**Background**
Workshops that cut, store and glaze flat glass move heavy panes indoors between racks and tables. Each needs a vacuum glass lifter that hangs from a hoist, grips one pane, tilts it from upright to flat and turns it in its own plane. One person steers it. A lifting-gear supplier will sell 60 a year.

**Goals**
- Carry 400 kg, with the pane's centre up to 50 mm off the lifter's.
- At the lowest vacuum that still shows "safe to lift", hold twice the rated load, upright or flat. Take friction on clean, dry glass as 0.5.
- Grip panes as small as 1,250 x 750 mm, and strips 350 mm wide. Spread over at least 1,700 x 800 mm, or 2,200 mm in one line. Spread is set without tools.
- For panes with a sloping edge, set one side's pads at least 90 mm higher than the other's.
- Tilt and turn 90 degrees under power, each at 15 degrees a second.
- If the air fails, keep hold for five minutes, sound a warning and let neither motion run away.
- Release only on two deliberate actions.

**Constraints**
- The only supply is shop air: 8 to 10 bar, 350 l/min, through a 7.2 mm quick coupling. No power cable runs to the hook.
- It hangs on a 4.75 t bow shackle: 22 mm bolt, jaw from 29.5 mm.
- Own mass at most 140 kg.
- With the pane upright, the controls used during a lift stay at least 650 mm from the glass. The operator may push or pull one end of the handle with 300 N.
- EN 13155 applies.
- The maker is a small steel fabricator. It can make welding fixtures and one simple mould, but no press dies or casting patterns.

---

**What the pane does to the lifter**

1. **Three load cases.** The pane weighs 400 x 9.81 = 3,924 N. Upright, it tries to slide down the pads and to tip the head. Flat, it pulls straight off the pads and bends the arms. With the beam turned upright, it pulls along the arms. The hook carries (400 + 125) x 9.81 = 5.15 kN.

**Holding on when the air is gone**

2. **Four pads, sealing at 306 mm.** I set the alarm at 70 kPa. At 60, a pane 50 mm off centre would bring the outermost pad of the shortest line down to 1.96 times its load. Holding 2 x 3,924 N by friction needs 7,848 / (0.5 x 70,000) = 0.224 m². Two pads would each need a 378 mm seal, too wide for a 350 mm strip. Four need 267 mm each. At 306 mm they hold 4 x 0.0735 x 70,000 x 0.5 = 10.3 kN upright, 2.62 times the load, and 5.25 times flat.

3. **Pads whose rubber is a wear part.** A nitrile seal stretches over a flange on a 12.7 mm aluminium plate and is changed by hand. The plate's screw holes are blind, so the port is the only way through it, and room air presses plate and seal onto the glass.

4. **A reserve behind a non-return valve.** An ejector empties a steel tube of 44.8 x 70.2 x 560 mm inside, about 1.75 litres. A bistable valve connects it to the pads and stays put when air is lost. One button grips; two buttons in series release.

**Reaching both small and long panes**

5. **Arms that slide past each other.** Two arms sharing one line would meet at the middle. Closed to 410 mm, each could be only 440 mm long, and at 785 mm it would have left a 400 mm guide. Four parallel sleeves let each arm be 805 mm long and pass the other.

6. **Two tubes per arm.** Flat, half the pane hangs 585 mm outside the sleeve: 1,962 x 585 = 1,148 N m. One 41.3 x 3.4 mm tube would see about 200 MPa. Of two, the one nearer the swivel takes 65% and sees about 130 MPa, in S355. The tubes have no slot, because the upright pane also twists each arm with 1,962 x 0.133 = 261 N m and an open section has little stiffness in twist.

7. **Level or offset from the same parts.** The sleeves lie 60 and 110.8 mm from the hub. In one pair the arms stand level; changed over, one side is 101.6 mm higher. Two ball-lock pins, dropped through both upper sleeves, lock either layout in 75 mm steps.

8. **End arms that swivel.** Each carries two pads, sliding 125 mm, and turns 90 degrees to put all four in line. An index plunger locks the swivel; a star knob locks each pad.

**Tilting and turning on air alone**

9. **Tilt by one cylinder between the mast plates.** The hinge lies 202 mm from the glass, as near as the hub allows. The pane alone asks 3,924 x 0.2015 = 791 N m, and about 870 with the head and arms. At 8 bar and 95% efficiency a 100 mm bore pushes 5,969 N on a 198 mm arm: 1,180 N m. An 80 mm bore gives 756 N m and fails. Flat, the cylinder pulls 5,596 N on 102 mm, or 570 N m, against about 350, plus 196 for a pane 50 mm off centre.

10. **Rotation by a second cylinder on a crank.** It hangs in a post that tilts with the head; fixed to the mast, its length would change with every tilt. On a 188 mm crank it gives 1,060 N m, falling to 486 after a quarter turn. The off-centre pane needs 196. The same bore as the tilt cylinder shares its spares.

11. **A hollow shaft in two taper roller bearings.** Vacuum passes through the 15.5 mm bore, so no hose winds round the hub. The bearings' pressure centres lie about 183 and 259 mm from the glass, so the nearer carries 3,924 x 259 / 76 = 13 kN, against a static rating near 70 kN.

12. **Air locked in as the brake.** Each cylinder port has a non-return valve piloted from the opposite line. Releasing the lever or losing a tube shuts the air in. A rod lock would hold more stiffly but adds length and another unit to maintain.

**Hanging over the load**

13. **A mast set to one side.** Its middle is 87.5 mm right of the hub. The lug on its left plate then stands within 2 mm of the load's line, while the cylinder has the space between the plates. Two 9.5 mm plates with a 9 mm gap make a 28 mm lug for the 29.5 mm jaw. Three holes suit a full load upright, the empty lifter and a full load flat.

**Operator, alarm and hoses**

14. **Controls behind the glass.** The handlebar is 850 mm from the glass; the levers come no nearer than 755 mm.

15. **An alarm with its own battery.** Three switches in series must all be closed for green: a vacuum switch at the reserve, another on the pads' side of the grip valve, and a pressure switch on the incoming air. Without the third, lost air would sound nothing until the vacuum sank. It sits in a tee below the ball valve and opens at 6 bar. Lost air, low vacuum, a broken lead or a weak battery sounds the buzzer.

16. **Hoses with slack where things move.** Coiled hoses follow the arms. The tilt cylinder's lower tube and the rotation tubes hang in free loops. A rotary union feeds the shaft. An arm screwed to the left lever lies along a flat of the union's block, with 0.5 mm of play, and keeps it from turning. Otherwise the hose alone would have to hold the block, and if that hose tears off, all four pads let go.

**How sixty a year are made**

- Plates: laser cut, in S355 for mast, head and arms. Hinge ears, levers and the post's rib have tabs that place them for welding.
- Arms, sleeves and reserve: sawn tube, drilled; the arms also get milled pockets or slots. Bores that must line up are finished after welding.
- Pins, shaft, hub boss and housing: turned. The hinge, lever, swivel, cylinder and post pins and the shaft are 42CrMo4, baked after plating.
- Pad plates: milled. Pad seals: compression moulded, the one mould.
- Alarm housing: sintered nylon, which needs no mould.
- Welded steelwork: zinc plated. Box cover: folded and powder coated.
- Bought: cylinders, valves, ejector, bearings, union, switches, plungers, lock pins, knobs and fittings.

**Order of assembly and service**

1. Weld and plate the frames; press the hinge bushes into the mast and pin on the head.
2. Push in the carrier with its shaft; face the spacer until the clamped bearings turn freely without end play. Fit the union, then its arm, which would bar the way to the bearings.
3. Fit the rotation cylinder in its post, screw the post to the hub, then hang the tilt cylinder.
4. Add the handle, valve box and reserve.
5. Slide in the arms, fit stops and lock pins, mount the pads and run the hoses.
6. Fit the shackle, test for leaks, then proof load.

In service, seals come off by hand, the battery leaves through the back of its closed box, and both hinge pins draw out with the post in place.

**Check against the brief**

- 400 kg, 50 mm off centre: to be tested. At 8 bar the tilt has little in hand when flat, 570 against about 546 N m. The pressure lost to flow must be worked out first; if it takes those 24 N m, the lever or the hinge must move.
- Twice the load at the alarm's vacuum: met, 2.62 times upright for a centred pane. With the pane 50 mm off centre, the outermost pad of the shortest line still has 1.96 x 70 / 60 = 2.29, or 2.29 / (cos 9° + 0.5 sin 9°) = 2.15 when leaning on the middle hole. The price of 70 kPa is a buzzer that sounds sooner as vacuum leaks away. Still to be checked is that both vacuum switches close again below the ejector's 85 kPa.
- Small panes and strips: met, 1,130 x 670 mm and 310 mm, with the arms level.
- Spread: met, 1,880 x 920 mm and 2,490 mm in line, set without tools.
- One side higher: met, 101.6 mm. Changing over needs a spanner to move two stop plungers.
- 90 degrees of tilt and of turn: met in the joints, using 319 of 320 mm and 248 of 250 mm of stroke.
- 15 degrees a second: to be tested. A tilt takes about 225 l/min at 8 bar and the ejector 100, so one motion at a time. At 10 bar the two ask 275 + 100 = 375 of the 350 l/min; how far the line then sags has to be calculated.
- Five-minute hold, warning and no runaway: to be tested. The pressure switch sounds the buzzer once the incoming air falls to 6 bar, without waiting for the vacuum to sink.
- Two-action release: met, by two buttons in series, 313 mm apart.
- Coupling, no power cable: met, with a 7.2 mm plug and a 9 V battery. Air supply: not shown yet, 325 of 350 l/min at 8 bar on rough figures, to be measured. At 6 bar tilt would have almost no reserve upright, 885 against 870 N m, and would fail flat with an off-centre pane, 427 against 546.
- Shackle: met, 28.1 mm in 29.5.
- Mass: met, 125 kg.
- Controls: met, 755 mm. A 300 N push puts 107 MPa in the handlebar, which yields at 235.
- EN 13155: to be tested; the proof load is one part of it.

Trade-offs, some of them still open:
- A full load hangs about 5 degrees off plumb when upright, and about 9 on the middle hole. Open: the buyer must say whether that lean suits the racks; if not, the tilt stop and the stroke must allow for it.
- Between its ends, tilt can give a few degrees as the load changes, since air is the brake. Its size at full load is to be settled before release; if it endangers the operator, a rod lock must be added.
- Sleeve play lets an extended arm's tip move about 1.9 / 190 x 585 = 6 mm.
- The crank pin sees about 200 MPa at 10 bar, in S355. Fatigue of its weld to the disc remains to be worked out.
- With the cover off, a hard knock on the grip valve can bend the box side.

design.py (build123d, millimetres) builds the pieces and their assembly, and ends with product, the parts list, where each made piece names the folder of its shop programs. Its other words: bodies: what moves as one, the first standing still; joins: how the copies of a body hold; joints: a tree, each at 0 in the pose drawn; stops: copies that meet at the end of a range; loops: pins that close a linkage; followers: pushed along until they touch; cables: drawn only; order: each copy with the way it comes from, and how far; show: about six seconds of the product at work; stands: false if it is held, hung or bolted down; mounted: what a wall, door or bench holds; carries: the load of its use; yearly: how many are made in a year; spec: the ratings, loads, sizes and flows of such a product; drives: what moves each axis; tools: tool points with their payload. Part 1 of 4:

FILE: design.py
"""Compressed-air vacuum lifter for glass: 400 kg on four pads, with powered tilt and rotation."""

import math

from build123d import *


# Places are (x, depth, z): x along the beam and z up, both from the hub; depth from the glass toward the operator.

# Stock plate
T2, T3, T5, T6, T8, T10, T13 = 1.9, 3.04, 4.76, 6.35, 7.94, 9.53, 12.7
TAB, TAB_PLAY = 24, 0.2  # locating tabs of welded plates
OVERRUN = 1  # a stop lies this far past the last hole, so that the pin always finds the hole
CLEAR = {3: 3.4, 4: 4.5, 5: 5.5, 6: 6.6, 8: 9, 12: 13}

# Pipe threads to ISO 228 and metric threads: diameter, pitch
G18, G14, G38, G12 = (9.728, 0.907), (13.157, 1.337), (16.662, 1.337), (20.955, 1.814)
M4, M5, M6, M8, M12, M16 = (4, 0.7), (5, 0.8), (6, 1), (8, 1.25), (12, 1.75), (16, 2)

# Pins and bushes
PIN_BORE, PIN_D, PIN_PLAY = 20, 19.9, 0.5  # pins of quenched and tempered bar
PIN_HEAD_AF, PIN_HEAD_H, PIN_THREAD, PIN_TAIL = 28.575, 10, 16, 25
PIN_WASHER, PIN_RUN_OUT = (16.1, 28, 3), 2.2  # DIN 1440 - 16: bore, outside, thickness; the thread runs out under it
KEEPER_L, KEEPER_W, KEEPER_PLAY = 20, 8, 0.2  # a block beside a flat of the pin's head keeps it from turning
RELIEF_W = 3.15
HINGE_BUSH_D, HINGE_BUSH_L, HINGE_FLANGE_D, HINGE_FLANGE = 23, 10, 30, 1.5  # flanged PTFE-lined bush to ISO 3547
BUSH_SEAT, BUSH_D, BUSH_L, BUSH_FLANGE_D, BUSH_FLANGE = 24, 24.05, 9.4, 34, 1.2
CLIP_GROOVE_D, CLIP_GROOVE_W, CLIP_LAND = 19, 1.5, 3  # for circlips DIN 471 - 20

# Pads
PAD_D, PAD_H, PAD_PLATE_D, PAD_SKIN = 310, 30, 275, 4
PAD_LIP_D, PAD_LAND = 306, 5  # the lip seals at this diameter, and gives this far until ribs and ring stand on the glass
PAD_FLANGE_D, PAD_FLANGE, PAD_STRETCH = 280, 3, 3  # the seal is stretched over a flange on the plate's rim and hooks behind it
PAD_NOTCHES, PAD_NOTCH = 4, 5  # across the ring, so that the whole face is emptied
PAD_TAPPED, PAD_DRILLED = 8.8, 10.3  # blind holes M6, whose floors keep the vacuum
PAD_SPREAD, PAD_TRAVEL = 305, 125
PAD_PORT_X = -90
PAD_SCREW_X, PAD_SCREW_PITCH = 45, 27
PAD_RIBS = [(102, 4, 78), (79, 8, 32), (58, 4, 70), (36, 4, 58)]  # radius, count, degrees
PAD_RIB_W = 9
ANGLE_L, ANGLE_FOOT, ANGLE_H, ANGLE_BEND, ANGLE_CORNER = 100, 49, 59, 5, 16
KNOB_THREAD, KNOB_STUD = 12, 60
WELD_NUT_HOLE = 14.8  # takes the collar of a weld nut DIN 929 M12

# End arms
END_W, END_H, END_L, END_DEPTH = 38.1, 63.5, 670, 35
TUBE_WALL, TUBE_CORNER = 3, 5
END_MID = END_DEPTH + END_H / 2
END_HOLES = [s * (PAD_SPREAD - k * PAD_TRAVEL / 2) for s in (-1, 1) for k in range(3)]
END_HOLE, ANGLE_X = KNOB_THREAD + 0.5, END_W / 2 + 0.1

# Guide studs of the pads, their closed slots in the back of the end arms, and the holes for the hexagon key
STUD_D, STUD_NECK, STUD_HEAD, STUD_PLAY, STUD_KEY_HOLE = 19.05, 12, 4.5, 0.5, 7
STUD_WASHER = (13, 25, 3)  # DIN 1441 - 13, between pad and end arm
STUD_NECK_END = END_DEPTH - PAD_H + TUBE_WALL + STUD_PLAY
SLOT_PLAY = 0.3  # a side, round a stud
GUIDE_SLOT = STUD_NECK + 2 * SLOT_PLAY
GUIDE_ENDS = (PAD_SPREAD - PAD_TRAVEL - OVERRUN + SLOT_PLAY, PAD_SPREAD + OVERRUN - SLOT_PLAY)

# Swivels
DISC_D, DISC_DEPTH = 170, END_DEPTH + END_H
INDEX_R, INDEX_ANGLE, INDEX_HOLE, PLUNGER_GUIDE = 53, 146, 8.5, 8.2
SWIVEL_PLAY, SWIVEL_OVERRUN = 0.25, 1.5  # at each thrust face; degrees past each index hole
INDEX_DEPTH, INDEX_EDGE, INDEX_NOSE = DISC_DEPTH + T6 + BUSH_FLANGE + SWIVEL_PLAY, 61, 38
PIN_SLEEVE_HOLE, PIN_SLEEVE_BORE = 25, 19.85  # the pin is pressed into a sleeve in the cross tube
STOP_R, STOP_ANGLE, STOP_PIN, SWIVEL = 28, 45, 8, 90  # dowel and slot that end the swivel
STOP_HOLE, STOP_ANGLES = STOP_PIN - 0.03, (STOP_ANGLE + SWIVEL, STOP_ANGLE)  # left, right: both turn their hoses upward
SPLIT_HOLE = 4  # for split pins ISO 1234 - 4

# Sliding arms and carrier
SPREAD, ARM_TRAVEL, ARM_STEP = 785, 375, 75
ARM, ARM_WALL, ARM_L, ARM_OVER = 41.275, 3.4, 805, 30
SLEEVE, SLEEVE_WALL, SLEEVE_CORNER, SLEEVE_L = 50.8, 3.8, 7, 400  # 9 gauge telescoping tube without an inside seam: 1 of play a side
INNER_Z = 60
OUTER_Z = INNER_Z + SLEEVE
STAGGER = SLEEVE  # the arms stand in the staggered pair of sleeves; changed over, both swivels are level with the hub
HUB_Z = STAGGER + PAD_SPREAD + PAD_D / 2
CROSS_L, CROSS_Z = INNER_Z + OUTER_Z - ARM, (OUTER_Z - INNER_Z) / 2
BEAM_DEPTH = INDEX_DEPTH + T6 + ARM / 2
SLEEVE_DEPTH, CARRIER_DEPTH = BEAM_DEPTH - SLEEVE / 2, BEAM_DEPTH + SLEEVE / 2
SLEEVE_GAP = 2 * INNER_Z - SLEEVE
RIB_X = 90
# Two ball-lock pins drop through both upper sleeves, so they lock the arms in either pair
LOCK_X, LOCK_PIN, LOCK_HOLE, LOCK_L, LOCK_OUT, LANYARD_TAB = 2 * ARM_STEP, 10, 11, 112, 115, 2
SLEEVE_TOP = OUTER_Z + SLEEVE / 2
ARM_HOLES = [ARM_OVER + SPREAD - LOCK_X - k * ARM_STEP for k in range(-1, ARM_TRAVEL // ARM_STEP + 1)]  # the first lets the far pin pass
BOSS_D, BOSS_H, PLUNGER_THREAD, PLUNGER_LIFT = 22.225, 10, (16, 1.5), 10
PLUNGER_PIN, PLUNGER_REACH = 8, 12  # the pin's diameter, and how far it stands out under its boss
# A plunger behind each outer sleeve rides on the arm's back, and at each end of the travel runs down a ramp into a blind pocket, whose end stops the arm
ARM_STOP_X, ARM_OVERRUN = 35, 2  # more than the lock pin's play, so that the stop carries no load
POCKET_W, POCKET_DEPTH, POCKET_RAMP = 11.113, 2.5, 20  # wider than the pin by more than the arm's play
POCKET_PAST = ARM_OVERRUN - (POCKET_W - PLUNGER_PIN) / 2
ARM_POCKETS = [(ARM_OVER + SPREAD - ARM_STOP_X - travel - way * POCKET_PAST, way * POCKET_RAMP) for travel, way in ((ARM_TRAVEL, 1), (0, -1))]  # centre, run of its ramp
ARM_STOP_SET = PLUNGER_REACH - (SLEEVE - ARM) / 2 - POCKET_DEPTH  # a pocket's floor holds the pin this far back
CARRIER_D = 300
CRANK, CRANK_EAR, CRANK_D, CRANK_SPIGOT = (-168, 85), 32, 31.75, 24

# Hub: two taper roller bearings 32008 back to back between lip seals, their cones clamped on a spacer
PLATE_DEPTH, PLATE_R, PLATE_TOP = 171, 152, 160
PLATE_FRONT = PLATE_DEPTH + T10
HOUSING_D, HOUSING_SPIGOT, HOUSING_L, HOUSING_BORE = 82.55, 78, 100, 67.97  # N7
BEARING_BORE, BEARING_D, BEARING_W, CUP_W, BEARING_IN = 40, 68, 19, 14.5, 8.5
RING_GROOVE_D, RING_GROOVE_W, RING_W, RING_AT = 71, 2.65, 2.5, BEARING_IN + BEARING_W  # for circlips DIN 472 - 68 behind the cups
SEAL_D, SEAL_W = 48, 7
HUB_BOSS_D, HUB_BOSS_BORE = 63.5, 41
COLLAR_DEPTH, COLLAR_D, COLLAR_NECK, COLLAR_L = PLATE_DEPTH + HOUSING_L - BEARING_IN, 72, 10, 14.5
SHAFT_HEAD_D, SHAFT_HEAD, SHAFT_END, SHAFT_BORE, SHAFT_THREAD = 50, 8, 294, 15.5, (36, 1.5)
SHAFT_PORT, SHAFT_RELIEF_D, SHAFT_PRESSED, SHAFT_JOURNAL = 14, 33.6, HUB_BOSS_BORE + 0.06, BEARING_BORE - 0.015  # g6: the cones slide on
SPACER_D, SPACER_L = 47.625, HOUSING_L - 2 * (BEARING_IN + BEARING_W)
KEYWAY_W, KEYWAY_L, KEYWAY_FLOOR, TAB_WASHER_T, HUB_NUT_AF = 6.35, 17, 15.5, 1.2, 55
UNION_ANGLE = -60

# Mast
MAST_X, MAST_W, MAST_DEPTH, MAST_PLATE_W = 87.5, 163, 225, 60
MAST_LEFT, MAST_RIGHT, MAST_BACK = MAST_X - MAST_W / 2, MAST_X + MAST_W / 2, MAST_DEPTH - MAST_PLATE_W / 2
HEAD_Z, HEAD_W = 954, 76
FOOT_R, KNEE_Z = 20, 230  # the legs sweep back below the knee, to keep the hinge near the glass
HINGE_Z = 86
HINGE = (PLATE_FRONT + FOOT_R + 1, HINGE_Z)
HEAD_TUBE, HEAD_WALL, HEAD_CORNER, HEAD_TUBE_X = 50.8, T5, 8, -21
LUG_PIN, LUG_BOTTOM, LUG_TOP, LUG_BACK, LUG_FRONT = (215, 1080), 912, 1106, 107, 335  # its back clears the end arms when they turn in line
LUG_HOLES = [(135, LUG_PIN[1]), LUG_PIN, (295, 1066)]  # for a full load upright, for the empty lifter, for a full load flat
LUG_GAP = 9  # the pack of 28 goes into the narrowest jaw of a 4.75 t shackle, 29.5
LUG_SPACERS, LUG_SPACER_D, LUG_SPIGOT = [(222, 1022), (295, 1018)], 22.225, 14
LUG_X, LUG_HOLE = MAST_LEFT - LUG_GAP / 2, 23
STRAP_W, STRAP_ZS, STRAP_ENDS = 35, (377, 548), (-2, 222)

# Head
EAR_R, EAR_TOP, EAR_BOTTOM, EAR_PLAY = 26, 130, 59, 0.4
EAR_GAP = HINGE_BUSH_L + HINGE_FLANGE + 2 * EAR_PLAY
HINGE_XS = (MAST_LEFT + (HINGE_BUSH_L - HINGE_FLANGE) / 2, MAST_RIGHT - (HINGE_BUSH_L - HINGE_FLANGE) / 2)
LEG_XS = (MAST_LEFT + T10 / 2, MAST_RIGHT - T10 / 2)
TILT_STOP_BOTTOM, TILT_STOP_TOP = 142, 172
EAR_XS = [x + s * (EAR_GAP + T10) / 2 for x in HINGE_XS for s in (-1, 1)]
EAR_TAB_Z = (EAR_TOP + EAR_BOTTOM) / 2
LEVER_PIN, LEVER_R, LEVER_TOP, LEVER_GAP, LEVER_TAB_Z = (415, -10), 24, 66, 33.4, 21
LEVER_BOTTOM = LEVER_PIN[1] - LEVER_R
LEVER_XS = [MAST_X + s * (LEVER_GAP + T10) / 2 for s in (-1, 1)]
HOSE_CLIP = (130, 301)  # x, depth
UNION_FLAT, UNION_ARM_PLAY = 17, 0.5  # from the hub's axis to a flat of the rotary union's block, and on to the arm beside it
UNION_ARM_DEPTH, UNION_ARM_FOOT, UNION_ARM_W = 315, 42, 44
UNION_ARM_SCREWS = [(UNION_ARM_DEPTH + 29, s * 12) for s in (-1, 1)]

# Cylinders to ISO 15552, bore 100, with a rear eye MP4 and a rod end to ISO 8139
CYL_BORE, CYL_W, CYL_TIES, CYL_BODY, CYL_CAP, CYL_XD = 100, 114, 89, 138, 42, 230
CYL_EYE_W, CYL_EYE_L, CYL_NOSE_D, CYL_NOSE, CYL_ROD = 60, 41, 55, 38, 25
ROD_THREAD, ROD_NUT, ROD_END_L, ROD_END_W = (20, 1.5), 10, 77, 25
TILT_STROKE, TURN_STROKE, TILT, TURN = 320, 250, 90, 90
TILT_PIVOT, TILT_EAR_GAP = (280, 937), CYL_EYE_W + 2 * EAR_PLAY
TILT_PIN_GRIP = TILT_EAR_GAP + 2 * T8 + PIN_PLAY
AIR, AIR_MOST, CYL_EFFICIENCY = 0.8, 1.0, 0.95  # N/mm2: the cylinders take the line's pressure, 8 to 10 bar; only the ejector is regulated, to 6
VACUUM, VACUUM_LOW = 0.75, 0.7  # bar below the room: at work, and where the alarm starts

# Post
POST_LEFT, POST_RIGHT, POST_TOP, POST_GAP = -129, -50, 702, 134
POST_FRONT = PLATE_FRONT + T6 + POST_GAP
TURN_PIVOT, TURN_DEPTH = (-94, 648), POST_FRONT - POST_GAP / 2
POST_STAYS, STAY_D = [(-119, 684), (-61, 684)], 11.112
POST_RIB_ZS, POST_RIB_H, POST_RIB_TABS = (-86, 626), 25, (-40, 270, 580)
WEB_BOTTOM, WEB_TOP = -133, 144
UPPER_FOOT, UPPER_SCREWS = (28, 50, 141), [(-35, 62), (-35, 130)]  # width, bottom, top
FOOT_NOTCH = (20, 27)  # room for a ring spanner on the left hinge nut
LOWER_FOOT, LOWER_SCREWS = (47, WEB_BOTTOM, -67), [(x, z) for x in (-35, -16) for z in (-79, -116)]
POST_CLIP_ZS, POST_CLIP_W, POST_CLIP_X, POST_CLIP_LEG, POST_CLIP_BEND = (485, 307), 40, -22, 49, 5
POST_CLIP_SCREW_X, POST_CLIP_PITCH = -61, 22
EYE_SPACER_D = 28.575

# Box, gauge and reserve
BOX_Z, BOX_H, BOX_BACK, BOX_FRONT = 642, 298, 210, 490
COVER_W, COVER_FLANGE, COVER_BEND = MAST_W + 4 * T2 + 0.1, 30, 2
BOX_SCREW_ZS, BOX_SCREW_DEPTH, COVER_SCREW_DEPTH = [BOX_Z + k * 129 for k in (-1, 0, 1)], 235, 472
GAUGE_HOLE, GAUGE_SCREW_R = 64, 38
VALVE_DEPTH, VALVE_Z, VALVE_SCREW_PITCH = 442, 740, 56
BOX_WINDOW = (347, 727, 84, 44)  # depth, z, length, height of the hose's way out
TANK_X, TANK_W, TANK_H, TANK_BOTTOM, TANK_L = 206, 50.8, 76.2, 322, 560
TANK_PORT_ZS, PORT_H, PORT_SPIGOT = (572, 472, 372), 12, 18
TANK_FRONT, STACK_DEPTH = MAST_BACK + TANK_H, 350
PORT_DEPTH = TANK_FRONT + PORT_H
REGULATOR_W, BONNET_THREAD = 32, (28, 1)
BRACKET_W, BRACKET_FOOT, BRACKET_STUD, BRACKET_HOLE, BRACKET_BEND = 46, 42, 28, 29.5, 11  # takes the pull of the air line
BRACKET_REACH = STACK_DEPTH - TANK_FRONT

# Handle
BAR_D, BAR_WALL, BAR_L, BAR_DEPTH, BAR_Z, GRIP_L = 25.4, 1.9, 719, 850, 341, 110
HANDLE_TOP, HANDLE_ROOT, HANDLE_HEEL = 360, 295, 208
HANDLE_SCREWS = [(MAST_DEPTH - 13, 298), (MAST_DEPTH, 222)]
DECK_BACK, DECK_FRONT, DECK_TOP = 505, 812, HANDLE_TOP + T3
STICK_XS, STICK_DEPTH, STICK_SCREW_PITCH, STICK_PIVOT, STICK_SWING = (MAST_X - 58, MAST_X + 58), 778, 40, 30, 15
BUTTON_XS, BUTTON_Z, BUTTON_HOLE, TAB_MARGIN, BUTTON_PUSH = (-95, -33, 280), 297, 22.5, 22, 4

# Alarm
ALARM_W, ALARM_H, ALARM_L, ALARM_WALL, ALARM_LID, ALARM_DEPTH = 86, 46, 58, 2.5, 4, 580
ALARM_RUNNER = 4
ALARM_Z = DECK_TOP + ALARM_RUNNER + ALARM_H / 2
ALARM_LID_SCREWS, ALARM_FEET, ALARM_FOOT_Z = (75, 35), 40, 40
ALARM_WINDOW_Y, ALARM_WINDOW_PITCH, ALARM_LAMP_Y = 12, 20, 0
BOARD_W, BOARD_H, BOARD_T, BOARD_HOLES, BOARD_Z = 66, 38, 1.6, (56, 22), 13.5
CELL, CELL_Y, GLAND_AT, ROCKER_AT = (48.5, 17.5, 26.5), 11.5, (-14, -9), (-4, 33)  # the largest 6LR61 of IEC 60086
CELL_SNAP, CRADLE_L = 2.5, 54.5  # a foam pad of 5 takes up what battery and snap leave
CELL_PROUD, CELL_PLAY = 6, 0.4  # the battery stands out through the lid, where fingers take it once its cap is off
CELL_TOP = ALARM_LID + CELL_PROUD
CELL_LEADS = CELL_TOP - CELL[2] + 3.5  # where the leads leave snap and cradle
CRADLE_WALL, CAP_WALL, CAP_EAR, CAP_SCREW_PITCH = 2, 1.6, 9, 65
CAP_H = CELL_PROUD + CELL_PLAY + CAP_WALL
CAP_SCREWS = [(s * CAP_SCREW_PITCH / 2, CELL_Y) for s in (-1, 1)]
INSERT_D, INSERT_L = 4, 4  # heat-set inserts M3
BATTERY_PLUG_AT, TAPPING_PILOT = (15, -9), 2.3

# Ways that a piece's z can point. OUT and IN keep its y upright; LEFT lays its x along the depth.
UP, DOWN = Location(), Rot(180, 0, 0)
OUT, IN = Plane.XZ.location, Plane((0, 0, 0), (-1, 0, 0), (0, 1, 0)).location
LEFT, RIGHT = Plane((0, 0, 0), (0, -1, 0), (-1, 0, 0)).location, Plane.YZ.location
BASE = (Align.CENTER, Align.CENTER, Align.MIN)
CUT = Mode.SUBTRACT


def point(x, depth, z):
    return Vector(x, -depth, HUB_Z + z)


def place(x, depth, z, way=UP):
    return Pos(point(x, depth, z)) * way


def polar(radius, angle):
    return radius * math.cos(math.radians(angle)), radius * math.sin(math.radians(angle))


# Features, added to the part that is being built


def round_bar(d, z0, z1, at=UP, mode=Mode.ADD):
    with Locations(at * Pos(0, 0, z0)):
        Cylinder(d / 2, z1 - z0, align=BASE, mode=mode)


def block(w, h, z0, z1, at=UP, mode=Mode.ADD):
    with Locations(at * Pos(0, 0, z0)):
        Box(w, h, z1 - z0, align=BASE, mode=mode)


def hexagon(af, z0, z1, at=UP, mode=Mode.ADD):
    with BuildSketch(Plane(at * Pos(0, 0, z0))) as flats:
        RegularPolygon(af / 2, 6, major_radius=False)
    extrude(flats.sketch, z1 - z0, mode=mode)


def turning(*corners, mode=Mode.ADD):
    """Revolves a half section of (diameter, z) corners about z."""
    with BuildSketch(Plane.XZ) as half:
        Polygon(*[(d / 2, z) for d, z in corners], align=None)
    revolve(half.sketch, Axis.Z, mode=mode)


def square_tube(w, h, wall, corner, x0, x1):
    with BuildSketch(Plane.YZ.offset(x0)) as ring:
        RectangleRounded(w, h, corner)
        RectangleRounded(w - 2 * wall, h - 2 * wall, corner - wall, mode=CUT)
    extrude(ring.sketch, x1 - x0)


def holes(d, *centres):
    with Locations(*centres):
        Circle(d / 2, mode=CUT)


def tabs(w, h, *centres, mode=Mode.ADD):
    with Locations(*centres):
        Rectangle(w, h, mode=mode)


def corners_at(sketch, *places):
    return [sketch.vertices().sort_by_distance((*p, 0))[0] for p in places]


def tangent(origin, centre, radius, side):
    """Where a line from origin touches a circle, on its left (1) or right (-1)."""
    towards = math.degrees(math.atan2(origin[1] - centre[1], origin[0] - centre[0]))
    x, y = polar(radius, towards - side * math.degrees(math.acos(radius / math.dist(origin, centre))))
    return centre[0] + x, centre[1] + y


def lobe(upper, lower, centre, radius, *rest):
    """A face from two corners out to a round nose, and back through the other corners."""
    a, b = tangent(upper, centre, radius, 1), tangent(lower, centre, radius, -1)
    with BuildLine() as rim:
        flank = Line(upper, a)
        TangentArc(a, b, tangent=flank % 1)
        Polyline(b, lower, *rest, upper)
    make_face(rim.edges())


def along_x(x=0, y=0, z=0):
    return Pos(x, y, z) * Rot(0, 90, 0)


def along_y(x=0, y=0, z=0):
    return Pos(x, y, z) * Rot(-90, 0, 0)


# Mast: side plates are drawn in (depth, z)


def mast_leg():
    """What both mast plates share: the leg, its round foot and the head round the tube."""
    neck = LUG_BOTTOM - 30
    half = [(MAST_PLATE_W / 2, KNEE_Z), (MAST_PLATE_W / 2, neck), (HEAD_W / 2, LUG_BOTTOM), (HEAD_W / 2, HEAD_Z + HEAD_W / 2)]
    Polygon(*[(MAST_DEPTH + w, z) for w, z in half], *[(MAST_DEPTH - w, z) for w, z in half[::-1]], align=None)
    lobe((MAST_BACK + MAST_PLATE_W, KNEE_Z), (MAST_BACK, KNEE_Z), HINGE, FOOT_R)
    holes(HINGE_BUSH_D, HINGE)
    holes(8, *HANDLE_SCREWS)
    holes(5, *[(BOX_SCREW_DEPTH, z) for z in BOX_SCREW_ZS])


def head_window():
    with Locations((MAST_DEPTH, HEAD_Z)):
        RectangleRounded(HEAD_TUBE + TAB_PLAY, HEAD_TUBE + TAB_PLAY, HEAD_CORNER, mode=CUT)


def lug(sketch):
    """Three holes for the shackle, each near the centre of gravity in one kind of work."""
    back, front = MAST_DEPTH - HEAD_W / 2, MAST_DEPTH + HEAD_W / 2
    crown = [(LUG_FRONT, HEAD_Z + 50), (LUG_FRONT, LUG_PIN[1] + 8), (front, LUG_TOP), (LUG_BACK, LUG_TOP), (LUG_BACK, LUG_PIN[1] - 25)]
    Polygon((back, LUG_BOTTOM), (front, LUG_BOTTOM), *crown, (back, HEAD_Z + HEAD_W / 2), align=None)
    fillet(corners_at(sketch, *crown), 20)
    holes(LUG_HOLE, *LUG_HOLES)
    holes(LUG_SPIGOT + TAB_PLAY, *LUG_SPACERS)


def make_left_mast_plate():
    with BuildPart() as plate:
        with BuildSketch() as outline:
            mast_leg()
            lug(outline)
            head_window()
        extrude(amount=T10)
    return plate.part


def make_right_mast_plate():
    with BuildPart() as plate:
        with BuildSketch() as outline:
            mast_leg()
            fillet(outline.vertices().group_by(Axis.Y)[-1], 10)
            head_window()
        extrude(amount=T10)
    return plate.part


def make_lug_plate():
    with BuildPart() as plate:
        with BuildSketch() as outline:
            lug(outline)
            fillet(outline.vertices().group_by(Axis.Y)[0], 10)
            head_window()
        extrude(amount=T10)
    return plate.part


def make_lug_spacer():
    end = LUG_GAP / 2 + T10 - 1
    half = [(LUG_SPACER_D, LUG_GAP / 2), (LUG_SPIGOT, LUG_GAP / 2), (LUG_SPIGOT, end - 1), (LUG_SPIGOT - 2, end), (0, end)]
    with BuildPart() as spacer:
        turning(*half, *[(d, -z) for d, z in half[::-1]])
    return spacer.part


def make_head_tube():
    with BuildPart() as tube:
        square_tube(HEAD_TUBE, HEAD_TUBE, HEAD_WALL, HEAD_CORNER, HEAD_TUBE_X, MAST_RIGHT)
    return tube.part


def make_cylinder_ear():
    face, flat = MAST_DEPTH + HEAD_TUBE / 2, HEAD_TUBE / 2 - 3
    with BuildPart() as ear:
        with BuildSketch():
            lobe((face + 10, HEAD_Z + flat), (face, HEAD_Z - flat - 10), TILT_PIVOT, 23, (face, HEAD_Z + flat))
            holes(PIN_BORE, TILT_PIVOT)
        extrude(amount=T8)
    return ear.part


def make_strap():
    with BuildPart() as strap:
        with BuildSketch():
            with Locations((sum(STRAP_ENDS) / 2, 0)):
                RectangleRounded(STRAP_ENDS[1] - STRAP_ENDS[0], STRAP_W, 3)
            holes(CLEAR[8], (TANK_X, 0))
        extrude(amount=T6)
    return strap.part


# Pins and bushes


def make_bush():
    with BuildPart() as bush:
        turning((PIN_BORE + 1, BUSH_FLANGE), (BUSH_FLANGE_D, BUSH_FLANGE), (BUSH_FLANGE_D, 0), (BUSH_D, 0), (BUSH_D, 0.8 - BUSH_L),
                (BUSH_D - 0.8, -BUSH_L), (PIN_BORE + 1, -BUSH_L), (PIN_BORE, 0.5 - BUSH_L), (PIN_BORE, BUSH_FLANGE - 0.5))
    return bush.part


def pin_end(shoulder, tail):
    """The corners of a journal's end: shoulder and M16 thread, whose run-out centres the washer."""
    end = shoulder + tail
    return [(PIN_D, shoulder - 0.3), (PIN_D - 0.6, shoulder), (PIN_THREAD, shoulder), (PIN_THREAD, end - 1.5), (PIN_THREAD - 3, end), (0, end)]


def shoulder_pin(grip, tail=PIN_TAIL, split_at=None):
    """The nut tightens on the shoulder, with 40 N m, so the joint stays free."""
    with BuildPart() as pin:
        hexagon(PIN_HEAD_AF, -PIN_HEAD_H, 0)
        turning((0, 0), (PIN_D, 0), *pin_end(grip, tail))
        if split_at:
            round_bar(SPLIT_HOLE, -PIN_D, PIN_D, along_y(z=split_at), CUT)
    return pin.part


HINGE_GRIP = EAR_GAP + 2 * T10 + PIN_PLAY
LEVER_GRIP = LEVER_GAP + 2 * T10 + PIN_PLAY
SWIVEL_HEAD = END_DEPTH - BUSH_FLANGE - SWIVEL_PLAY
SWIVEL_GRIP, SWIVEL_TAIL = BEAM_DEPTH + ARM / 2 + SWIVEL_PLAY - SWIVEL_HEAD, 23  # the split pin's hole stays clear of the centre hole in the end
SWIVEL_SPLIT_AT = SWIVEL_GRIP + 13
CRANK_SHOULDER = TURN_DEPTH - (ROD_END_W + PIN_PLAY) / 2 - CARRIER_DEPTH
CRANK_GRIP = CRANK_SHOULDER + ROD_END_W + PIN_PLAY


def make_hinge_pin():
    return shoulder_pin(HINGE_GRIP)


def make_lever_pin():
    return shoulder_pin(LEVER_GRIP)


def make_swivel_pin():
    return shoulder_pin(SWIVEL_GRIP, SWIVEL_TAIL, SWIVEL_SPLIT_AT)


def make_crank_pin():
    with BuildPart() as pin:
        turning((0, 0), (CRANK_SPIGOT - 2, 0), (CRANK_SPIGOT, 1), (CRANK_SPIGOT, T10), (CRANK_D, T10), (CRANK_D, CRANK_SHOULDER - 2),
                (CRANK_D - 4, CRANK_SHOULDER), (PIN_D, CRANK_SHOULDER), *pin_end(CRANK_GRIP, PIN_TAIL))
    return pin.part


def make_tilt_pin():
    groove = TILT_PIN_GRIP / 2
    land, end = groove + CLIP_GROOVE_W, groove + CLIP_GROOVE_W + CLIP_LAND
    half = [(PIN_D, groove), (CLIP_GROOVE_D, groove), (CLIP_GROOVE_D, land), (PIN_D, land), (PIN_D, end - 1), (PIN_D - 2, end), (0, end)]
    with BuildPart() as pin:
        turning(*half, *[(d, -z) for d, z in half[::-1]])
    return pin.part


TAPPED_DEPTH = {6: (13, 18, 5), 8: (16, 22, 6.8)}  # thread, drilled depth, core


def tapped_rod(d, length, thread):
    threaded, drilled, core = TAPPED_DEPTH[thread]
    end = length / 2
    half = [(d, end - 0.5), (d - 1, end), (thread, end), (thread, end - threaded), (core, end - threaded), (core, end - drilled), (0, end - drilled - 0.3 * core)]
    with BuildPart() as rod:
        turning(*half, *[(d, -z) for d, z in half[::-1]])
    return rod.part


def make_post_pin():
    return tapped_rod(PIN_D, POST_GAP + 2 * T6, 8)


def make_post_stay():
    return tapped_rod(STAY_D, POST_GAP, 6)


def spacer_ring(length):
    with BuildPart() as ring:
        round_bar(EYE_SPACER_D, 0, length)
        round_bar(PIN_BORE + 0.5, 0, length, mode=CUT)
    return ring.part


def make_eye_spacer():
    return spacer_ring((POST_GAP - CYL_EYE_W) / 2 - EAR_PLAY)


def make_lever_spacer():
    return spacer_ring((LEVER_GAP - ROD_END_W) / 2 - EAR_PLAY)


# Head


def make_hub_plate():
    shoulder = [(149, 36), (194, 54), (194, 137), (175, 143), (MAST_RIGHT + 2, PLATE_TOP), (MAST_LEFT - 2, PLATE_TOP)]
    with BuildPart() as plate:
        with BuildSketch() as outline:
            Circle(PLATE_R)
            Polygon((0, 0), (140, 32), *shoulder, tangent(shoulder[-1], (0, 0), PLATE_R, -1), align=None)
            fillet(corners_at(outline, *shoulder[1:-1]), 5)
            holes(HOUSING_SPIGOT + TAB_PLAY, (0, 0))
            tabs(T10 + TAB_PLAY, TAB + TAB_PLAY, *[(x, EAR_TAB_Z) for x in EAR_XS], *[(x, LEVER_TAB_Z) for x in LEVER_XS], mode=CUT)
            holes(8, *UPPER_SCREWS, *LOWER_SCREWS)
        extrude(amount=T10)
    return plate.part


def make_hinge_ear():
    with BuildPart() as ear:
        with BuildSketch():
            lobe((PLATE_FRONT + 10, EAR_TOP), (PLATE_FRONT, EAR_BOTTOM), HINGE, EAR_R, (PLATE_FRONT, EAR_TOP))
            tabs(2 * (T10 - 1), TAB, (PLATE_FRONT, EAR_TAB_Z))
            holes(PIN_BORE, HINGE)
        extrude(amount=T10)
    return ear.part


def make_pin_keeper():
    with BuildPart() as keeper:
        block(KEEPER_L, KEEPER_W, 0, T6)
    return keeper.part


def leg_back(z):
    """The depth of a mast leg's back edge, below the knee."""
    depth, foot = tangent((MAST_BACK, KNEE_Z), HINGE, FOOT_R, -1)
    return depth + (MAST_BACK - depth) * (z - foot) / (KNEE_Z - foot)


def make_tilt_stop():
    """Hooks over the hub plate's top edge; the tilt cylinder holds it against a mast leg when the pads are upright."""
    low, high = TILT_STOP_BOTTOM, TILT_STOP_TOP
    with BuildPart() as stop:
        with BuildSketch() as outline:
            Polygon((PLATE_FRONT, low), (leg_back(low) - 0.03, low), (leg_back(high) - 0.03, high), (PLATE_DEPTH, high), (PLATE_DEPTH, PLATE_TOP), (PLATE_FRONT, PLATE_TOP), align=None)
            fillet(outline.vertices().group_by(Axis.Y)[-1], 3)
        extrude(amount=T10)
    return stop.part


def make_lever():
    """Its back stays under the hinge pins."""
    with BuildPart() as lever:
        with BuildSketch():
            lobe((PLATE_FRONT + 10, LEVER_TOP), (PLATE_FRONT, LEVER_BOTTOM), LEVER_PIN, LEVER_R, (PLATE_FRONT, LEVER_TOP))
            tabs(2 * (T10 - 1), TAB, (PLATE_FRONT, LEVER_TAB_Z))
            holes(PIN_BORE, LEVER_PIN)
            holes(5, *UNION_ARM_SCREWS)
        extrude(amount=T10)
    return lever.part


def make_union_arm():
    """Its slanting edge lies along a flat of the rotary union's block, which so can't turn with the shaft."""
    (across, up), half, seat = polar(1, UNION_ANGLE + 90), UNION_ARM_W / 2, LEVER_XS[0] - T10 / 2
    short, long = [seat - (UNION_FLAT + UNION_ARM_PLAY - up * z) / across for z in (-half, half)]
    with BuildPart() as arm:
        folded(UNION_ARM_FOOT, long, T5, ANGLE_BEND, UNION_ARM_W)
        with BuildSketch(Plane.YZ) as slant:
            Polygon((half, long), (-half, long), (-half, short), align=None)
        extrude(slant.sketch, T6, both=True, mode=CUT)
        for depth, z in UNION_ARM_SCREWS:
            round_bar(CLEAR[5], 0, T5, Pos(depth - UNION_ARM_DEPTH, z), CUT)
    return arm.part


def make_lever_web():
    """Drawn in (x, -depth)."""
    inner, outer = math.sqrt((HOUSING_D / 2) ** 2 - LEVER_BOTTOM**2) + 0.1, LEVER_XS[1] + 12
    nose = [(outer, 245), (HOSE_CLIP[0] + 11, 280), (HOSE_CLIP[0] + 11, HOSE_CLIP[1] + 10), (LEVER_XS[0] - 11, HOSE_CLIP[1] + 10), (inner, 263)]
    with BuildPart() as web:
        with BuildSketch() as outline:
            Polygon(*[(x, -depth) for x, depth in [(inner, PLATE_FRONT), (outer, PLATE_FRONT), *nose][::-1]], align=None)
            fillet(corners_at(outline, *[(x, -depth) for x, depth in nose[1:4]]), 6)
            holes(5, (HOSE_CLIP[0], -HOSE_CLIP[1]))
        extrude(amount=T6)
    return web.part


RING_GROOVES = (RING_AT + RING_W - RING_GROOVE_W, HOUSING_L - RING_AT - RING_W)


def make_hub_housing():
    with BuildPart() as housing:
        turning((BEARING_D + 2, 0), (HOUSING_SPIGOT - 1, 0), (HOUSING_SPIGOT, 0.5), (HOUSING_SPIGOT, T10), (HOUSING_D, T10), (HOUSING_D, HOUSING_L - 1),
                (HOUSING_D - 2, HOUSING_L), (BEARING_D + 2, HOUSING_L), (HOUSING_BORE, HOUSING_L - 1), (HOUSING_BORE, 1))
        for z in RING_GROOVES:
            round_bar(RING_GROOVE_D, z, z + RING_GROOVE_W, mode=CUT)
    return housing.part


# Post: plates are drawn in (x, z)


def post_holes():
    holes(PIN_BORE, TURN_PIVOT)
    holes(CLEAR[6], *POST_STAYS)
    holes(CLEAR[4], *[(POST_CLIP_SCREW_X, z + s * POST_CLIP_PITCH / 2) for z in POST_CLIP_ZS for s in (-1, 1)])


def make_post_front():
    with BuildPart() as plate:
        with BuildSketch() as outline:
            Circle(PLATE_R)
            tabs(2 * PLATE_R, POST_TOP, (0, POST_TOP / 2))
            tabs(POST_RIGHT - POST_LEFT, 2 * POST_TOP, ((POST_LEFT + POST_RIGHT) / 2, 0), mode=Mode.INTERSECT)
            fillet(outline.vertices().group_by(Axis.Y)[-1], 4)
            post_holes()
            tabs(T6 + TAB_PLAY, TAB + TAB_PLAY, *[(TURN_PIVOT[0], z) for z in POST_RIB_TABS], mode=CUT)
        extrude(amount=T6)
    return plate.part


def make_post_back():
    web, bottom = POST_RIGHT - T10, UPPER_FOOT[1]
    with BuildPart() as plate:
        with BuildSketch() as outline:
            Polygon((POST_LEFT, bottom), (web, bottom), (web, WEB_TOP), (POST_RIGHT, WEB_TOP), (POST_RIGHT, POST_TOP), (POST_LEFT, POST_TOP), align=None)
            fillet(outline.vertices().group_by(Axis.Y)[-1], 4)
            post_holes()
        extrude(amount=T6)
    return plate.part


def make_post_rib():
    foot, (low, high) = POST_FRONT + T6, POST_RIB_ZS
    with BuildPart() as rib:
        with BuildSketch():
            Polygon((foot, low), (foot + 6, low), (foot + POST_RIB_H, low + 45), (foot + POST_RIB_H, high - 45), (foot + 6, high), (foot, high), align=None)
            tabs(2 * (T6 - 1), TAB, *[(foot, z) for z in POST_RIB_TABS])
        extrude(amount=T6)
    return rib.part


def make_post_web():
    with BuildPart() as web:
        with BuildSketch():
            tabs(POST_FRONT - PLATE_FRONT, WEB_TOP - WEB_BOTTOM, ((POST_FRONT + PLATE_FRONT) / 2, (WEB_TOP + WEB_BOTTOM) / 2))
        extrude(amount=T10)
    return web.part


def post_foot(size, screws, notch=None):
    width, bottom, top = size
    with BuildPart() as foot:
        with BuildSketch() as outline:
            tabs(width, top - bottom, (POST_RIGHT + width / 2, (top + bottom) / 2))
            fillet(outline.vertices().group_by(Axis.X)[-1], 3)
            holes(CLEAR[8], *screws)
            if notch:
                with Locations((POST_RIGHT + width, HINGE_Z)):
                    RectangleRounded(2 * notch[0], notch[1], 4, mode=CUT)
        extrude(amount=T6)
    return foot.part


def make_upper_foot():
    return post_foot(UPPER_FOOT, UPPER_SCREWS, FOOT_NOTCH)


def make_lower_foot():
    return post_foot(LOWER_FOOT, LOWER_SCREWS)


def make_post_gusset():
    """Drawn in (x, -depth)."""
    left, right = POST_RIGHT - T10, POST_RIGHT + LOWER_FOOT[0]
    with BuildPart() as gusset:
        with BuildSketch() as outline:
            Polygon((left, -POST_FRONT), (right - 25, -POST_FRONT), (right, -TURN_DEPTH), (right, -PLATE_FRONT), (left, -PLATE_FRONT), align=None)
            fillet(corners_at(outline, (right - 25, -POST_FRONT), (right, -TURN_DEPTH)), 15)
        extrude(amount=T6)
    return gusset.part


def channel(width, height, thickness, bend, length):
    """A U of sheet: its back on z = 0, its legs rising along z, its length along y."""
    with BuildSketch(Plane.XZ) as section:
        with Locations((0, height)):
            RectangleRounded(width, 2 * height, bend + thickness)
            RectangleRounded(width - 2 * thickness, 2 * (height - thickness), bend, mode=CUT)
        tabs(width, height, (0, 1.5 * height), mode=CUT)
    extrude(section.sketch, length / 2, both=True)


def make_post_clip():
    with BuildPart() as clip:
        channel(POST_GAP, POST_CLIP_LEG, T5, POST_CLIP_BEND, POST_CLIP_W)
        for side in (-1, 1):
            round_bar(4, -POST_GAP, POST_GAP, along_x(0, side * POST_CLIP_PITCH / 2, POST_CLIP_X - POST_CLIP_SCREW_X), CUT)
    return clip.part


# Carrier


def make_carrier_disc():
    reach, angle = math.hypot(*CRANK), math.degrees(math.atan2(CRANK[1], CRANK[0]))
    spread = math.degrees(math.acos((CARRIER_D / 2 - CRANK_EAR) / reach)) - 15
    with BuildPart() as disc:
        with BuildSketch():
            lobe(polar(CARRIER_D / 2 - 5, angle + spread), polar(CARRIER_D / 2 - 5, angle - spread), CRANK, CRANK_EAR)
            Circle(CARRIER_D / 2)
            holes(SEAL_D + TAB_PLAY, (0, 0))
            holes(CRANK_SPIGOT + TAB_PLAY, CRANK)
        extrude(amount=T10)
    return disc.part


def sleeve_tube():
    """With holes for both lock pins."""
    square_tube(SLEEVE, SLEEVE, SLEEVE_WALL, SLEEVE_CORNER, -SLEEVE_L / 2, SLEEVE_L / 2)
    for side in (-1, 1):
        round_bar(LOCK_HOLE, -SLEEVE, SLEEVE, along_y(side * LOCK_X), CUT)


def make_outer_sleeve():
    """Its back guides the stop plunger's pin, for an arm that enters from either end."""
    with BuildPart() as sleeve:
        sleeve_tube()
        for side in (-1, 1):
            round_bar(PLUNGER_GUIDE, -SLEEVE, 0, Pos(side * ARM_STOP_X, 0), CUT)
        round_bar(M5[0], 0, SLEEVE, along_y(), CUT)
    return sleeve.part


def make_inner_sleeve():
    with BuildPart() as sleeve:
        sleeve_tube()
    return sleeve.part


def make_cross_rib():
    with BuildPart() as rib:
        block(SLEEVE, SLEEVE_GAP, 0, T6)
    return rib.part


RADIAL_RIB_L = RIB_X - T6 / 2 - HUB_BOSS_D / 2


def make_radial_rib():
    with BuildPart() as rib:
        block(RADIAL_RIB_L, SLEEVE, 0, T6)
    return rib.part


HUB_BOSS_L = PLATE_DEPTH + BEARING_IN - SLEEVE_DEPTH


def make_hub_boss():
    with BuildPart() as boss:
        turning((HUB_BOSS_BORE + 2, 0), (HUB_BOSS_D - 2, 0), (HUB_BOSS_D, 1), (HUB_BOSS_D, SLEEVE), (SEAL_D, SLEEVE), (SEAL_D, HUB_BOSS_L - 1.5),
                (SEAL_D - 1, HUB_BOSS_L), (HUB_BOSS_BORE, HUB_BOSS_L), (HUB_BOSS_BORE, 1))
    return boss.part


SHAFT_L = SHAFT_END - SLEEVE_DEPTH
SHAFT_SEAT_END, SHAFT_JOURNAL_END = HUB_BOSS_L - 4, COLLAR_DEPTH + COLLAR_NECK - SLEEVE_DEPTH


def make_hub_shaft():
    """Vacuum passes through its bore, between two ports G3/8."""
    pressed, journal, thread, relief = SHAFT_PRESSED, SHAFT_JOURNAL, SHAFT_THREAD[0], SHAFT_RELIEF_D
    seat, end = SHAFT_SEAT_END, SHAFT_JOURNAL_END
    with BuildPart() as shaft:
        turning((G38[0], -SHAFT_HEAD), (SHAFT_HEAD_D - 2, -SHAFT_HEAD), (SHAFT_HEAD_D, 1 - SHAFT_HEAD), (SHAFT_HEAD_D, 0), (pressed, 0), (pressed, seat - 2),
                (journal, seat), (journal, end - 1), (journal - 1, end), (relief, end), (relief, end + RELIEF_W), (thread, end + RELIEF_W),
                (thread, SHAFT_L - 1.2), (relief, SHAFT_L), (G38[0], SHAFT_L), (G38[0], SHAFT_L - SHAFT_PORT), (SHAFT_BORE, SHAFT_L - SHAFT_PORT),
                (SHAFT_BORE, SHAFT_PORT - SHAFT_HEAD), (G38[0], SHAFT_PORT - SHAFT_HEAD))
        with BuildSketch(Plane.XZ.offset(-KEYWAY_FLOOR)), Locations((0, SHAFT_L)):
            SlotCenterToCenter(2 * KEYWAY_L, KEYWAY_W, rotation=90)
        extrude(amount=-thread / 2, mode=CUT)
    return shaft.part


def make_bearing_spacer():
    """Faced at assembly until the clamped bearings turn freely without end play."""
    bore = BEARING_BORE + 0.2
    with BuildPart() as spacer:
        turning((bore + 1, 0), (SPACER_D, 0), (SPACER_D, SPACER_L), (bore + 1, SPACER_L), (bore, SPACER_L - 0.5), (bore, 0.5))
    return spacer.part


def make_hub_collar():
    bore = BEARING_BORE + 0.1
    with BuildPart() as collar:
        turning((bore + 1, 0), (SEAL_D - 1, 0), (SEAL_D, 1.5), (SEAL_D, COLLAR_NECK), (COLLAR_D, COLLAR_NECK), (COLLAR_D, COLLAR_L - 1),
                (COLLAR_D - 2, COLLAR_L), (bore, COLLAR_L), (bore, 0.5))
    return collar.part


def make_plunger_boss():
    with BuildPart() as boss:
        round_bar(BOSS_D, 0, BOSS_H)
        round_bar(PLUNGER_THREAD[0], 0, BOSS_H, mode=CUT)
    return boss.part


# Sliding arms and end arms


def back_slot(ends, width, height, wall):
    """A closed slot in a tube's back wall, between two centres on x."""
    with BuildSketch(Plane.XY.offset(-height / 2)) as slot, Locations((sum(ends) / 2, 0)):
        SlotCenterToCenter(abs(ends[1] - ends[0]), width)
    extrude(slot.sketch, wall, mode=CUT)


def stop_pocket(x, run):
    """A round pocket in an arm's back, and the ramp that its cutter leaves on the way down."""
    back, floor = -ARM / 2, POCKET_DEPTH - ARM / 2
    with BuildSketch(Plane.XY.offset(floor)) as bottom, Locations((x, 0)):
        Circle(POCKET_W / 2)
    with BuildSketch(Plane.XZ) as flank:
        Polygon((x, back), (x + run, back), (x, floor), align=None)
    extrude(bottom.sketch, -POCKET_DEPTH, mode=CUT)
    extrude(flank.sketch, POCKET_W / 2, both=True, mode=CUT)
    extrude(bottom.sketch, math.hypot(run, POCKET_DEPTH), dir=Vector(run, 0, -POCKET_DEPTH).normalized(), mode=CUT)


def make_arm_tube():
    """Its section stays closed, since the upright pane twists it."""
    with BuildPart() as tube:
        square_tube(ARM, ARM, ARM_WALL, TUBE_CORNER, 0, ARM_L)
        for x in ARM_HOLES:
            round_bar(LOCK_HOLE, -ARM, ARM, along_y(x), CUT)
        for x, run in ARM_POCKETS:
            stop_pocket(x, run)
    return tube.part


def make_cross_tube():
    with BuildPart() as tube:
        square_tube(ARM, ARM, ARM_WALL, TUBE_CORNER, CROSS_Z - CROSS_L / 2, CROSS_Z + CROSS_L / 2)
        round_bar(PIN_SLEEVE_HOLE, -ARM, ARM, mode=CUT)
    return tube.part


def make_pin_sleeve():
    with BuildPart() as sleeve:
        round_bar(PIN_SLEEVE_HOLE - 0.1, -ARM / 2, ARM / 2)
        round_bar(PIN_SLEEVE_BORE, -ARM / 2, ARM / 2, mode=CUT)
    return sleeve.part


def make_index_plate():
    slot = STOP_PIN + 0.6
    short = math.degrees((slot - STOP_PIN) / 2 / STOP_R) - SWIVEL_OVERRUN
    with BuildPart() as plate:
        with BuildSketch():
            with Locations(((ARM / 2 - TUBE_CORNER - INDEX_EDGE) / 2, CROSS_Z)):
                RectangleRounded(INDEX_EDGE + ARM / 2 - TUBE_CORNER, CROSS_L, 6)
            Circle(INDEX_NOSE)
            holes(PIN_SLEEVE_BORE, (0, 0))
            holes(PLUNGER_GUIDE, polar(INDEX_R, INDEX_ANGLE))
            SlotArc(Edge.make_circle(STOP_R, start_angle=STOP_ANGLE + short, end_angle=STOP_ANGLE + SWIVEL - short), slot, mode=CUT)
        extrude(amount=T6)
    return plate.part


def make_end_arm():
    with BuildPart() as tube:
        square_tube(END_W, END_H, TUBE_WALL, TUBE_CORNER, -END_L / 2, END_L / 2)
        round_bar(BUSH_SEAT, -END_H, END_H, mode=CUT)
        for x in END_HOLES:
            round_bar(END_HOLE, -END_W, END_W, along_y(x), CUT)
        for side in (-1, 1):
            back_slot([side * x for x in GUIDE_ENDS], GUIDE_SLOT, END_H, TUBE_WALL)
            round_bar(STUD_KEY_HOLE, 0, END_H, Pos(side * PAD_SPREAD, 0), CUT)
    return tube.part


def make_swivel_disc():
    with BuildPart() as disc:
        with BuildSketch():
            Circle(DISC_D / 2)
            holes(BUSH_SEAT, (0, 0))
            holes(STOP_HOLE, *[polar(STOP_R, angle) for angle in STOP_ANGLES])
            with PolarLocations(INDEX_R, 4, INDEX_ANGLE):
                Circle(INDEX_HOLE / 2, mode=CUT)
        extrude(amount=T6)
    return disc.part


# Pads

PAD_SCREW_YS = [(k - 1.5) * PAD_SCREW_PITCH for k in range(4)]
PAD_TAPS = [(0, 0), *[(side * PAD_SCREW_X, y) for side in (-1, 1) for y in PAD_SCREW_YS]]
PAD_SEAT = PAD_H - T13
PAD_FLOOR = PAD_SEAT - PAD_SKIN
PAD_FACE = [(0, PAD_FLOOR), (PAD_PLATE_D, PAD_FLOOR), (PAD_LIP_D, 0)]  # from the middle out: skin, lip
PAD_RING = [(236, PAD_FLOOR), (242, PAD_LAND), (254, PAD_LAND), (258, PAD_FLOOR)]



def make_pad_plate():
    """Only the port goes through, so the room's air presses the plate onto the seal's ribs."""
    core = M6[0] - M6[1]
    with BuildPart() as plate:
        turning((0, 0), (PAD_FLANGE_D, 0), (PAD_FLANGE_D, PAD_FLANGE), (PAD_PLATE_D, PAD_FLANGE), (PAD_PLATE_D, T13), (0, T13))
        round_bar(G14[0], 0, T13, Pos(PAD_PORT_X, 0), CUT)
        for centre in PAD_TAPS:
            round_bar(M6[0], T13 - PAD_TAPPED, T13, Pos(*centre), CUT)
        with Locations(*[(*centre, T13 - PAD_DRILLED) for centre in PAD_TAPS]):
            Cylinder(core / 2, PAD_DRILLED, align=BASE, mode=CUT)
            Cone(0, core / 2, 0.3 * core, align=(Align.CENTER, Align.CENTER, Align.MAX), mode=CUT)
    return plate.part


def make_guide_stud():
    """Screwed to the pad from inside the end arm. Its neck runs in the closed slot, so the pad stays on while its knob screw is out."""
    top = STUD_NECK_END + STUD_HEAD
    with BuildPart() as stud:
        turning((CLEAR[6], 0), (STUD_NECK - 1, 0), (STUD_NECK, 0.5), (STUD_NECK, STUD_NECK_END), (STUD_D, STUD_NECK_END), (STUD_D, top), (CLEAR[6], top))
    return stud.part


def make_pad_seal():
    """A wear part that is changed by hand; a spigot in the port keeps its hole in place."""
    collar, groove, hook, port = PAD_PLATE_D - PAD_STRETCH, PAD_FLANGE_D - PAD_STRETCH, PAD_SEAT + PAD_FLANGE, Pos(PAD_PORT_X, 0)
    with BuildPart() as seal:
        turning(*PAD_RING)
        with PolarLocations(PAD_RING[1][0] / 2, PAD_NOTCHES):
            Box(30, PAD_NOTCH, PAD_LAND + PAD_NOTCH, align=BASE, mode=CUT)
        turning(*PAD_FACE, (PAD_D, 0), (PAD_D - 1, 3), (PAD_FLANGE_D + 12, PAD_SEAT - 1), (PAD_PLATE_D + 12, PAD_H - 2), (PAD_PLATE_D + 8, PAD_H), (collar, PAD_H),
                (collar, hook), (groove, hook), (groove, PAD_SEAT), (0, PAD_SEAT))
        with BuildSketch(Plane.XY.offset(PAD_FLOOR)):
            for radius, count, span in PAD_RIBS:
                for k in range(count):
                    middle = (k + 0.5) * 360 / count
                    SlotArc(Edge.make_circle(radius, start_angle=middle - span / 2, end_angle=middle + span / 2), PAD_RIB_W)
            Circle(19)
            Circle(10, mode=CUT)
        extrude(amount=PAD_LAND - PAD_FLOOR)
        round_bar(11.4, PAD_SEAT, PAD_SEAT + 3, port)
        round_bar(8, 0, PAD_H, port, CUT)
    return seal.part


def folded(foot, height, thickness, bend, length):
    """An L of sheet: its foot along x on z = 0, its leg rising along z, its length along y."""
    with BuildSketch(Plane.XZ) as section:
        Polygon((0, 0), (foot, 0), (foot, thickness), (thickness, thickness), (thickness, height), (0, height), align=None)
        fillet(corners_at(section, (thickness, thickness)), bend)
        fillet(corners_at(section, (0, 0)), bend + thickness)
    extrude(section.sketch, length / 2, both=True)


def pad_angle(hole):
    with BuildPart() as angle:
        folded(ANGLE_FOOT, ANGLE_H, T5, ANGLE_BEND, ANGLE_L)
        fillet(angle.edges().filter_by(Axis.X).group_by(Axis.Z)[-1], ANGLE_CORNER)
        fillet(angle.edges().filter_by(Axis.Z).group_by(Axis.X)[-1], ANGLE_BEND)
        for y in PAD_SCREW_YS:
            round_bar(CLEAR[6], 0, T5, Pos(PAD_SCREW_X - ANGLE_X, y), CUT)
        round_bar(hole, 0, T5, along_x(z=END_MID - PAD_H), CUT)
    return angle.part


def make_pad_angle():
    return pad_angle(CLEAR[KNOB_THREAD])


def make_nut_angle():
    return pad_angle(WELD_NUT_HOLE)


# Box and reserve


def box_side():
    length = BOX_FRONT - T2 - COVER_BEND - 1 - BOX_BACK
    with Locations((BOX_BACK + length / 2, BOX_Z)):
        RectangleRounded(length, BOX_H, 2)
    holes(CLEAR[5], *[(BOX_SCREW_DEPTH, z) for z in BOX_SCREW_ZS])
    holes(6.4, *[(COVER_SCREW_DEPTH, z) for z in BOX_SCREW_ZS])  # self-clinching nuts M5


def make_left_box_side():
    with BuildPart() as side:
        with BuildSketch():
            box_side()
            holes(CLEAR[4], *[(VALVE_DEPTH, VALVE_Z + s * VALVE_SCREW_PITCH / 2) for s in (-1, 1)])
        extrude(amount=T2)
    return side.part


def make_right_box_side():
    with BuildPart() as side:
        with BuildSketch():
            box_side()
            with Locations(BOX_WINDOW[:2]):
                SlotOverall(*BOX_WINDOW[2:], mode=CUT)
        extrude(amount=T2)
    return side.part


GAUGE_SCREWS = [polar(GAUGE_SCREW_R, angle) for angle in (90, 210, 330)]


def make_cover():
    with BuildPart() as cover:
        channel(COVER_W, COVER_FLANGE, T2, COVER_BEND, BOX_H)
        round_bar(GAUGE_HOLE, 0, T2, mode=CUT)
        for centre in GAUGE_SCREWS:
            round_bar(CLEAR[4], 0, T2, Pos(*centre), CUT)
        for z in BOX_SCREW_ZS:
            round_bar(CLEAR[5], -COVER_W, COVER_W, along_x(0, z - BOX_Z, BOX_FRONT - COVER_SCREW_DEPTH), CUT)
    return cover.part


def make_reserve_tube():
    with BuildPart() as tube:
        square_tube(TANK_W, TANK_H, TUBE_WALL, TUBE_CORNER, TANK_BOTTOM, TANK_BOTTOM + TANK_L)
        for z in TANK_PORT_ZS:
            round_bar(PORT_SPIGOT + 0.5, 0, TANK_H, Pos(z, 0), CUT)
    return tube.part


def reserve_cap(thickness, drain):
    with BuildPart() as cap:
        with BuildSketch():
            RectangleRounded(TANK_W - 2, TANK_H - 2, TUBE_CORNER - 1)
            if drain:
                holes(G18[0], (0, 0))
        extrude(amount=thickness)
    return cap.part


def make_top_cap():
    return reserve_cap(T5, drain=False)


def make_bottom_cap():
    return reserve_cap(T8, drain=True)


def make_regulator_bracket():
    """It slides over the regulator's knob, and its slot onto a stud."""
    with BuildPart() as bracket:
        folded(BRACKET_FOOT, BRACKET_REACH + BRACKET_W / 2, T6, BRACKET_BEND, BRACKET_W)
        fillet(bracket.edges().filter_by(Axis.X).group_by(Axis.Z)[-1], ANGLE_CORNER)
        round_bar(BRACKET_HOLE, 0, T6, along_x(z=BRACKET_REACH), CUT)
        with BuildSketch(), Locations((BRACKET_FOOT, 0)):
            SlotCenterToCenter(2 * (BRACKET_FOOT - BRACKET_STUD + OVERRUN), CLEAR[8])
        extrude(amount=T6, mode=CUT)
    return bracket.part


def make_port_boss():
    with BuildPart() as boss:
        round_bar(BOSS_D, 0, PORT_H)
        round_bar(PORT_SPIGOT, -TUBE_WALL, 0)
        round_bar(G14[0], -TUBE_WALL, PORT_H, mode=CUT)
    return boss.part


# Handle


def make_handle_plate():
    nose, front = HANDLE_TOP - BAR_Z, MAST_BACK + MAST_PLATE_W
    with BuildPart() as plate:
        with BuildSketch():
            lobe((MAST_BACK, HANDLE_TOP), (front + MAST_PLATE_W, HANDLE_ROOT), (BAR_DEPTH, BAR_Z), nose, (front, HANDLE_ROOT - 50), (front - 8, HANDLE_HEEL),
                 (MAST_BACK, HANDLE_HEEL))
            holes(BAR_D + TAB_PLAY, (BAR_DEPTH, BAR_Z))
            holes(CLEAR[8], *HANDLE_SCREWS)
        extrude(amount=T5)
    return plate.part


STICK_SCREWS = [(x, STICK_DEPTH + s * STICK_SCREW_PITCH / 2) for x in STICK_XS for s in (-1, 1)]
DISTRIBUTOR_SCREWS = [(MAST_X + s * 9, STICK_DEPTH) for s in (-1, 1)]
ALARM_SCREWS = [(MAST_X + s * ALARM_FEET / 2, ALARM_DEPTH - ALARM_FOOT_Z) for s in (-1, 1)]


def make_deck():
    """Drawn in (x, -depth)."""
    with BuildPart() as deck:
        with BuildSketch():
            with Locations((MAST_X, -(DECK_BACK + DECK_FRONT) / 2)):
                RectangleRounded(MAST_W + T5, DECK_FRONT - DECK_BACK, 2)
            holes(CLEAR[4], *[(x, -depth) for x, depth in STICK_SCREWS + DISTRIBUTOR_SCREWS])
            holes(3.4, *[(x, -depth) for x, depth in ALARM_SCREWS])
        extrude(amount=T3)
    return deck.part


def make_handlebar():
    with BuildPart() as bar:
        round_bar(BAR_D, -BAR_L / 2, BAR_L / 2)
        round_bar(BAR_D - 2 * BAR_WALL, -BAR_L / 2, BAR_L / 2, mode=CUT)
    return bar.part


def button_tab(xs):
    left, right, bottom, top = xs[0] - TAB_MARGIN, xs[-1] + TAB_MARGIN, BUTTON_Z - TAB_MARGIN, BAR_Z - BAR_D / 2
    with BuildPart() as tab:
        with BuildSketch() as outline:
            tabs(right - left, top - bottom, ((left + right) / 2, (top + bottom) / 2))
            fillet(outline.vertices().group_by(Axis.Y)[0], 8)
            holes(BUTTON_HOLE, *[(x, BUTTON_Z) for x in xs])
        extrude(amount=T3)
    return tab.part


def make_left_tab():
    return button_tab(BUTTON_XS[:2])
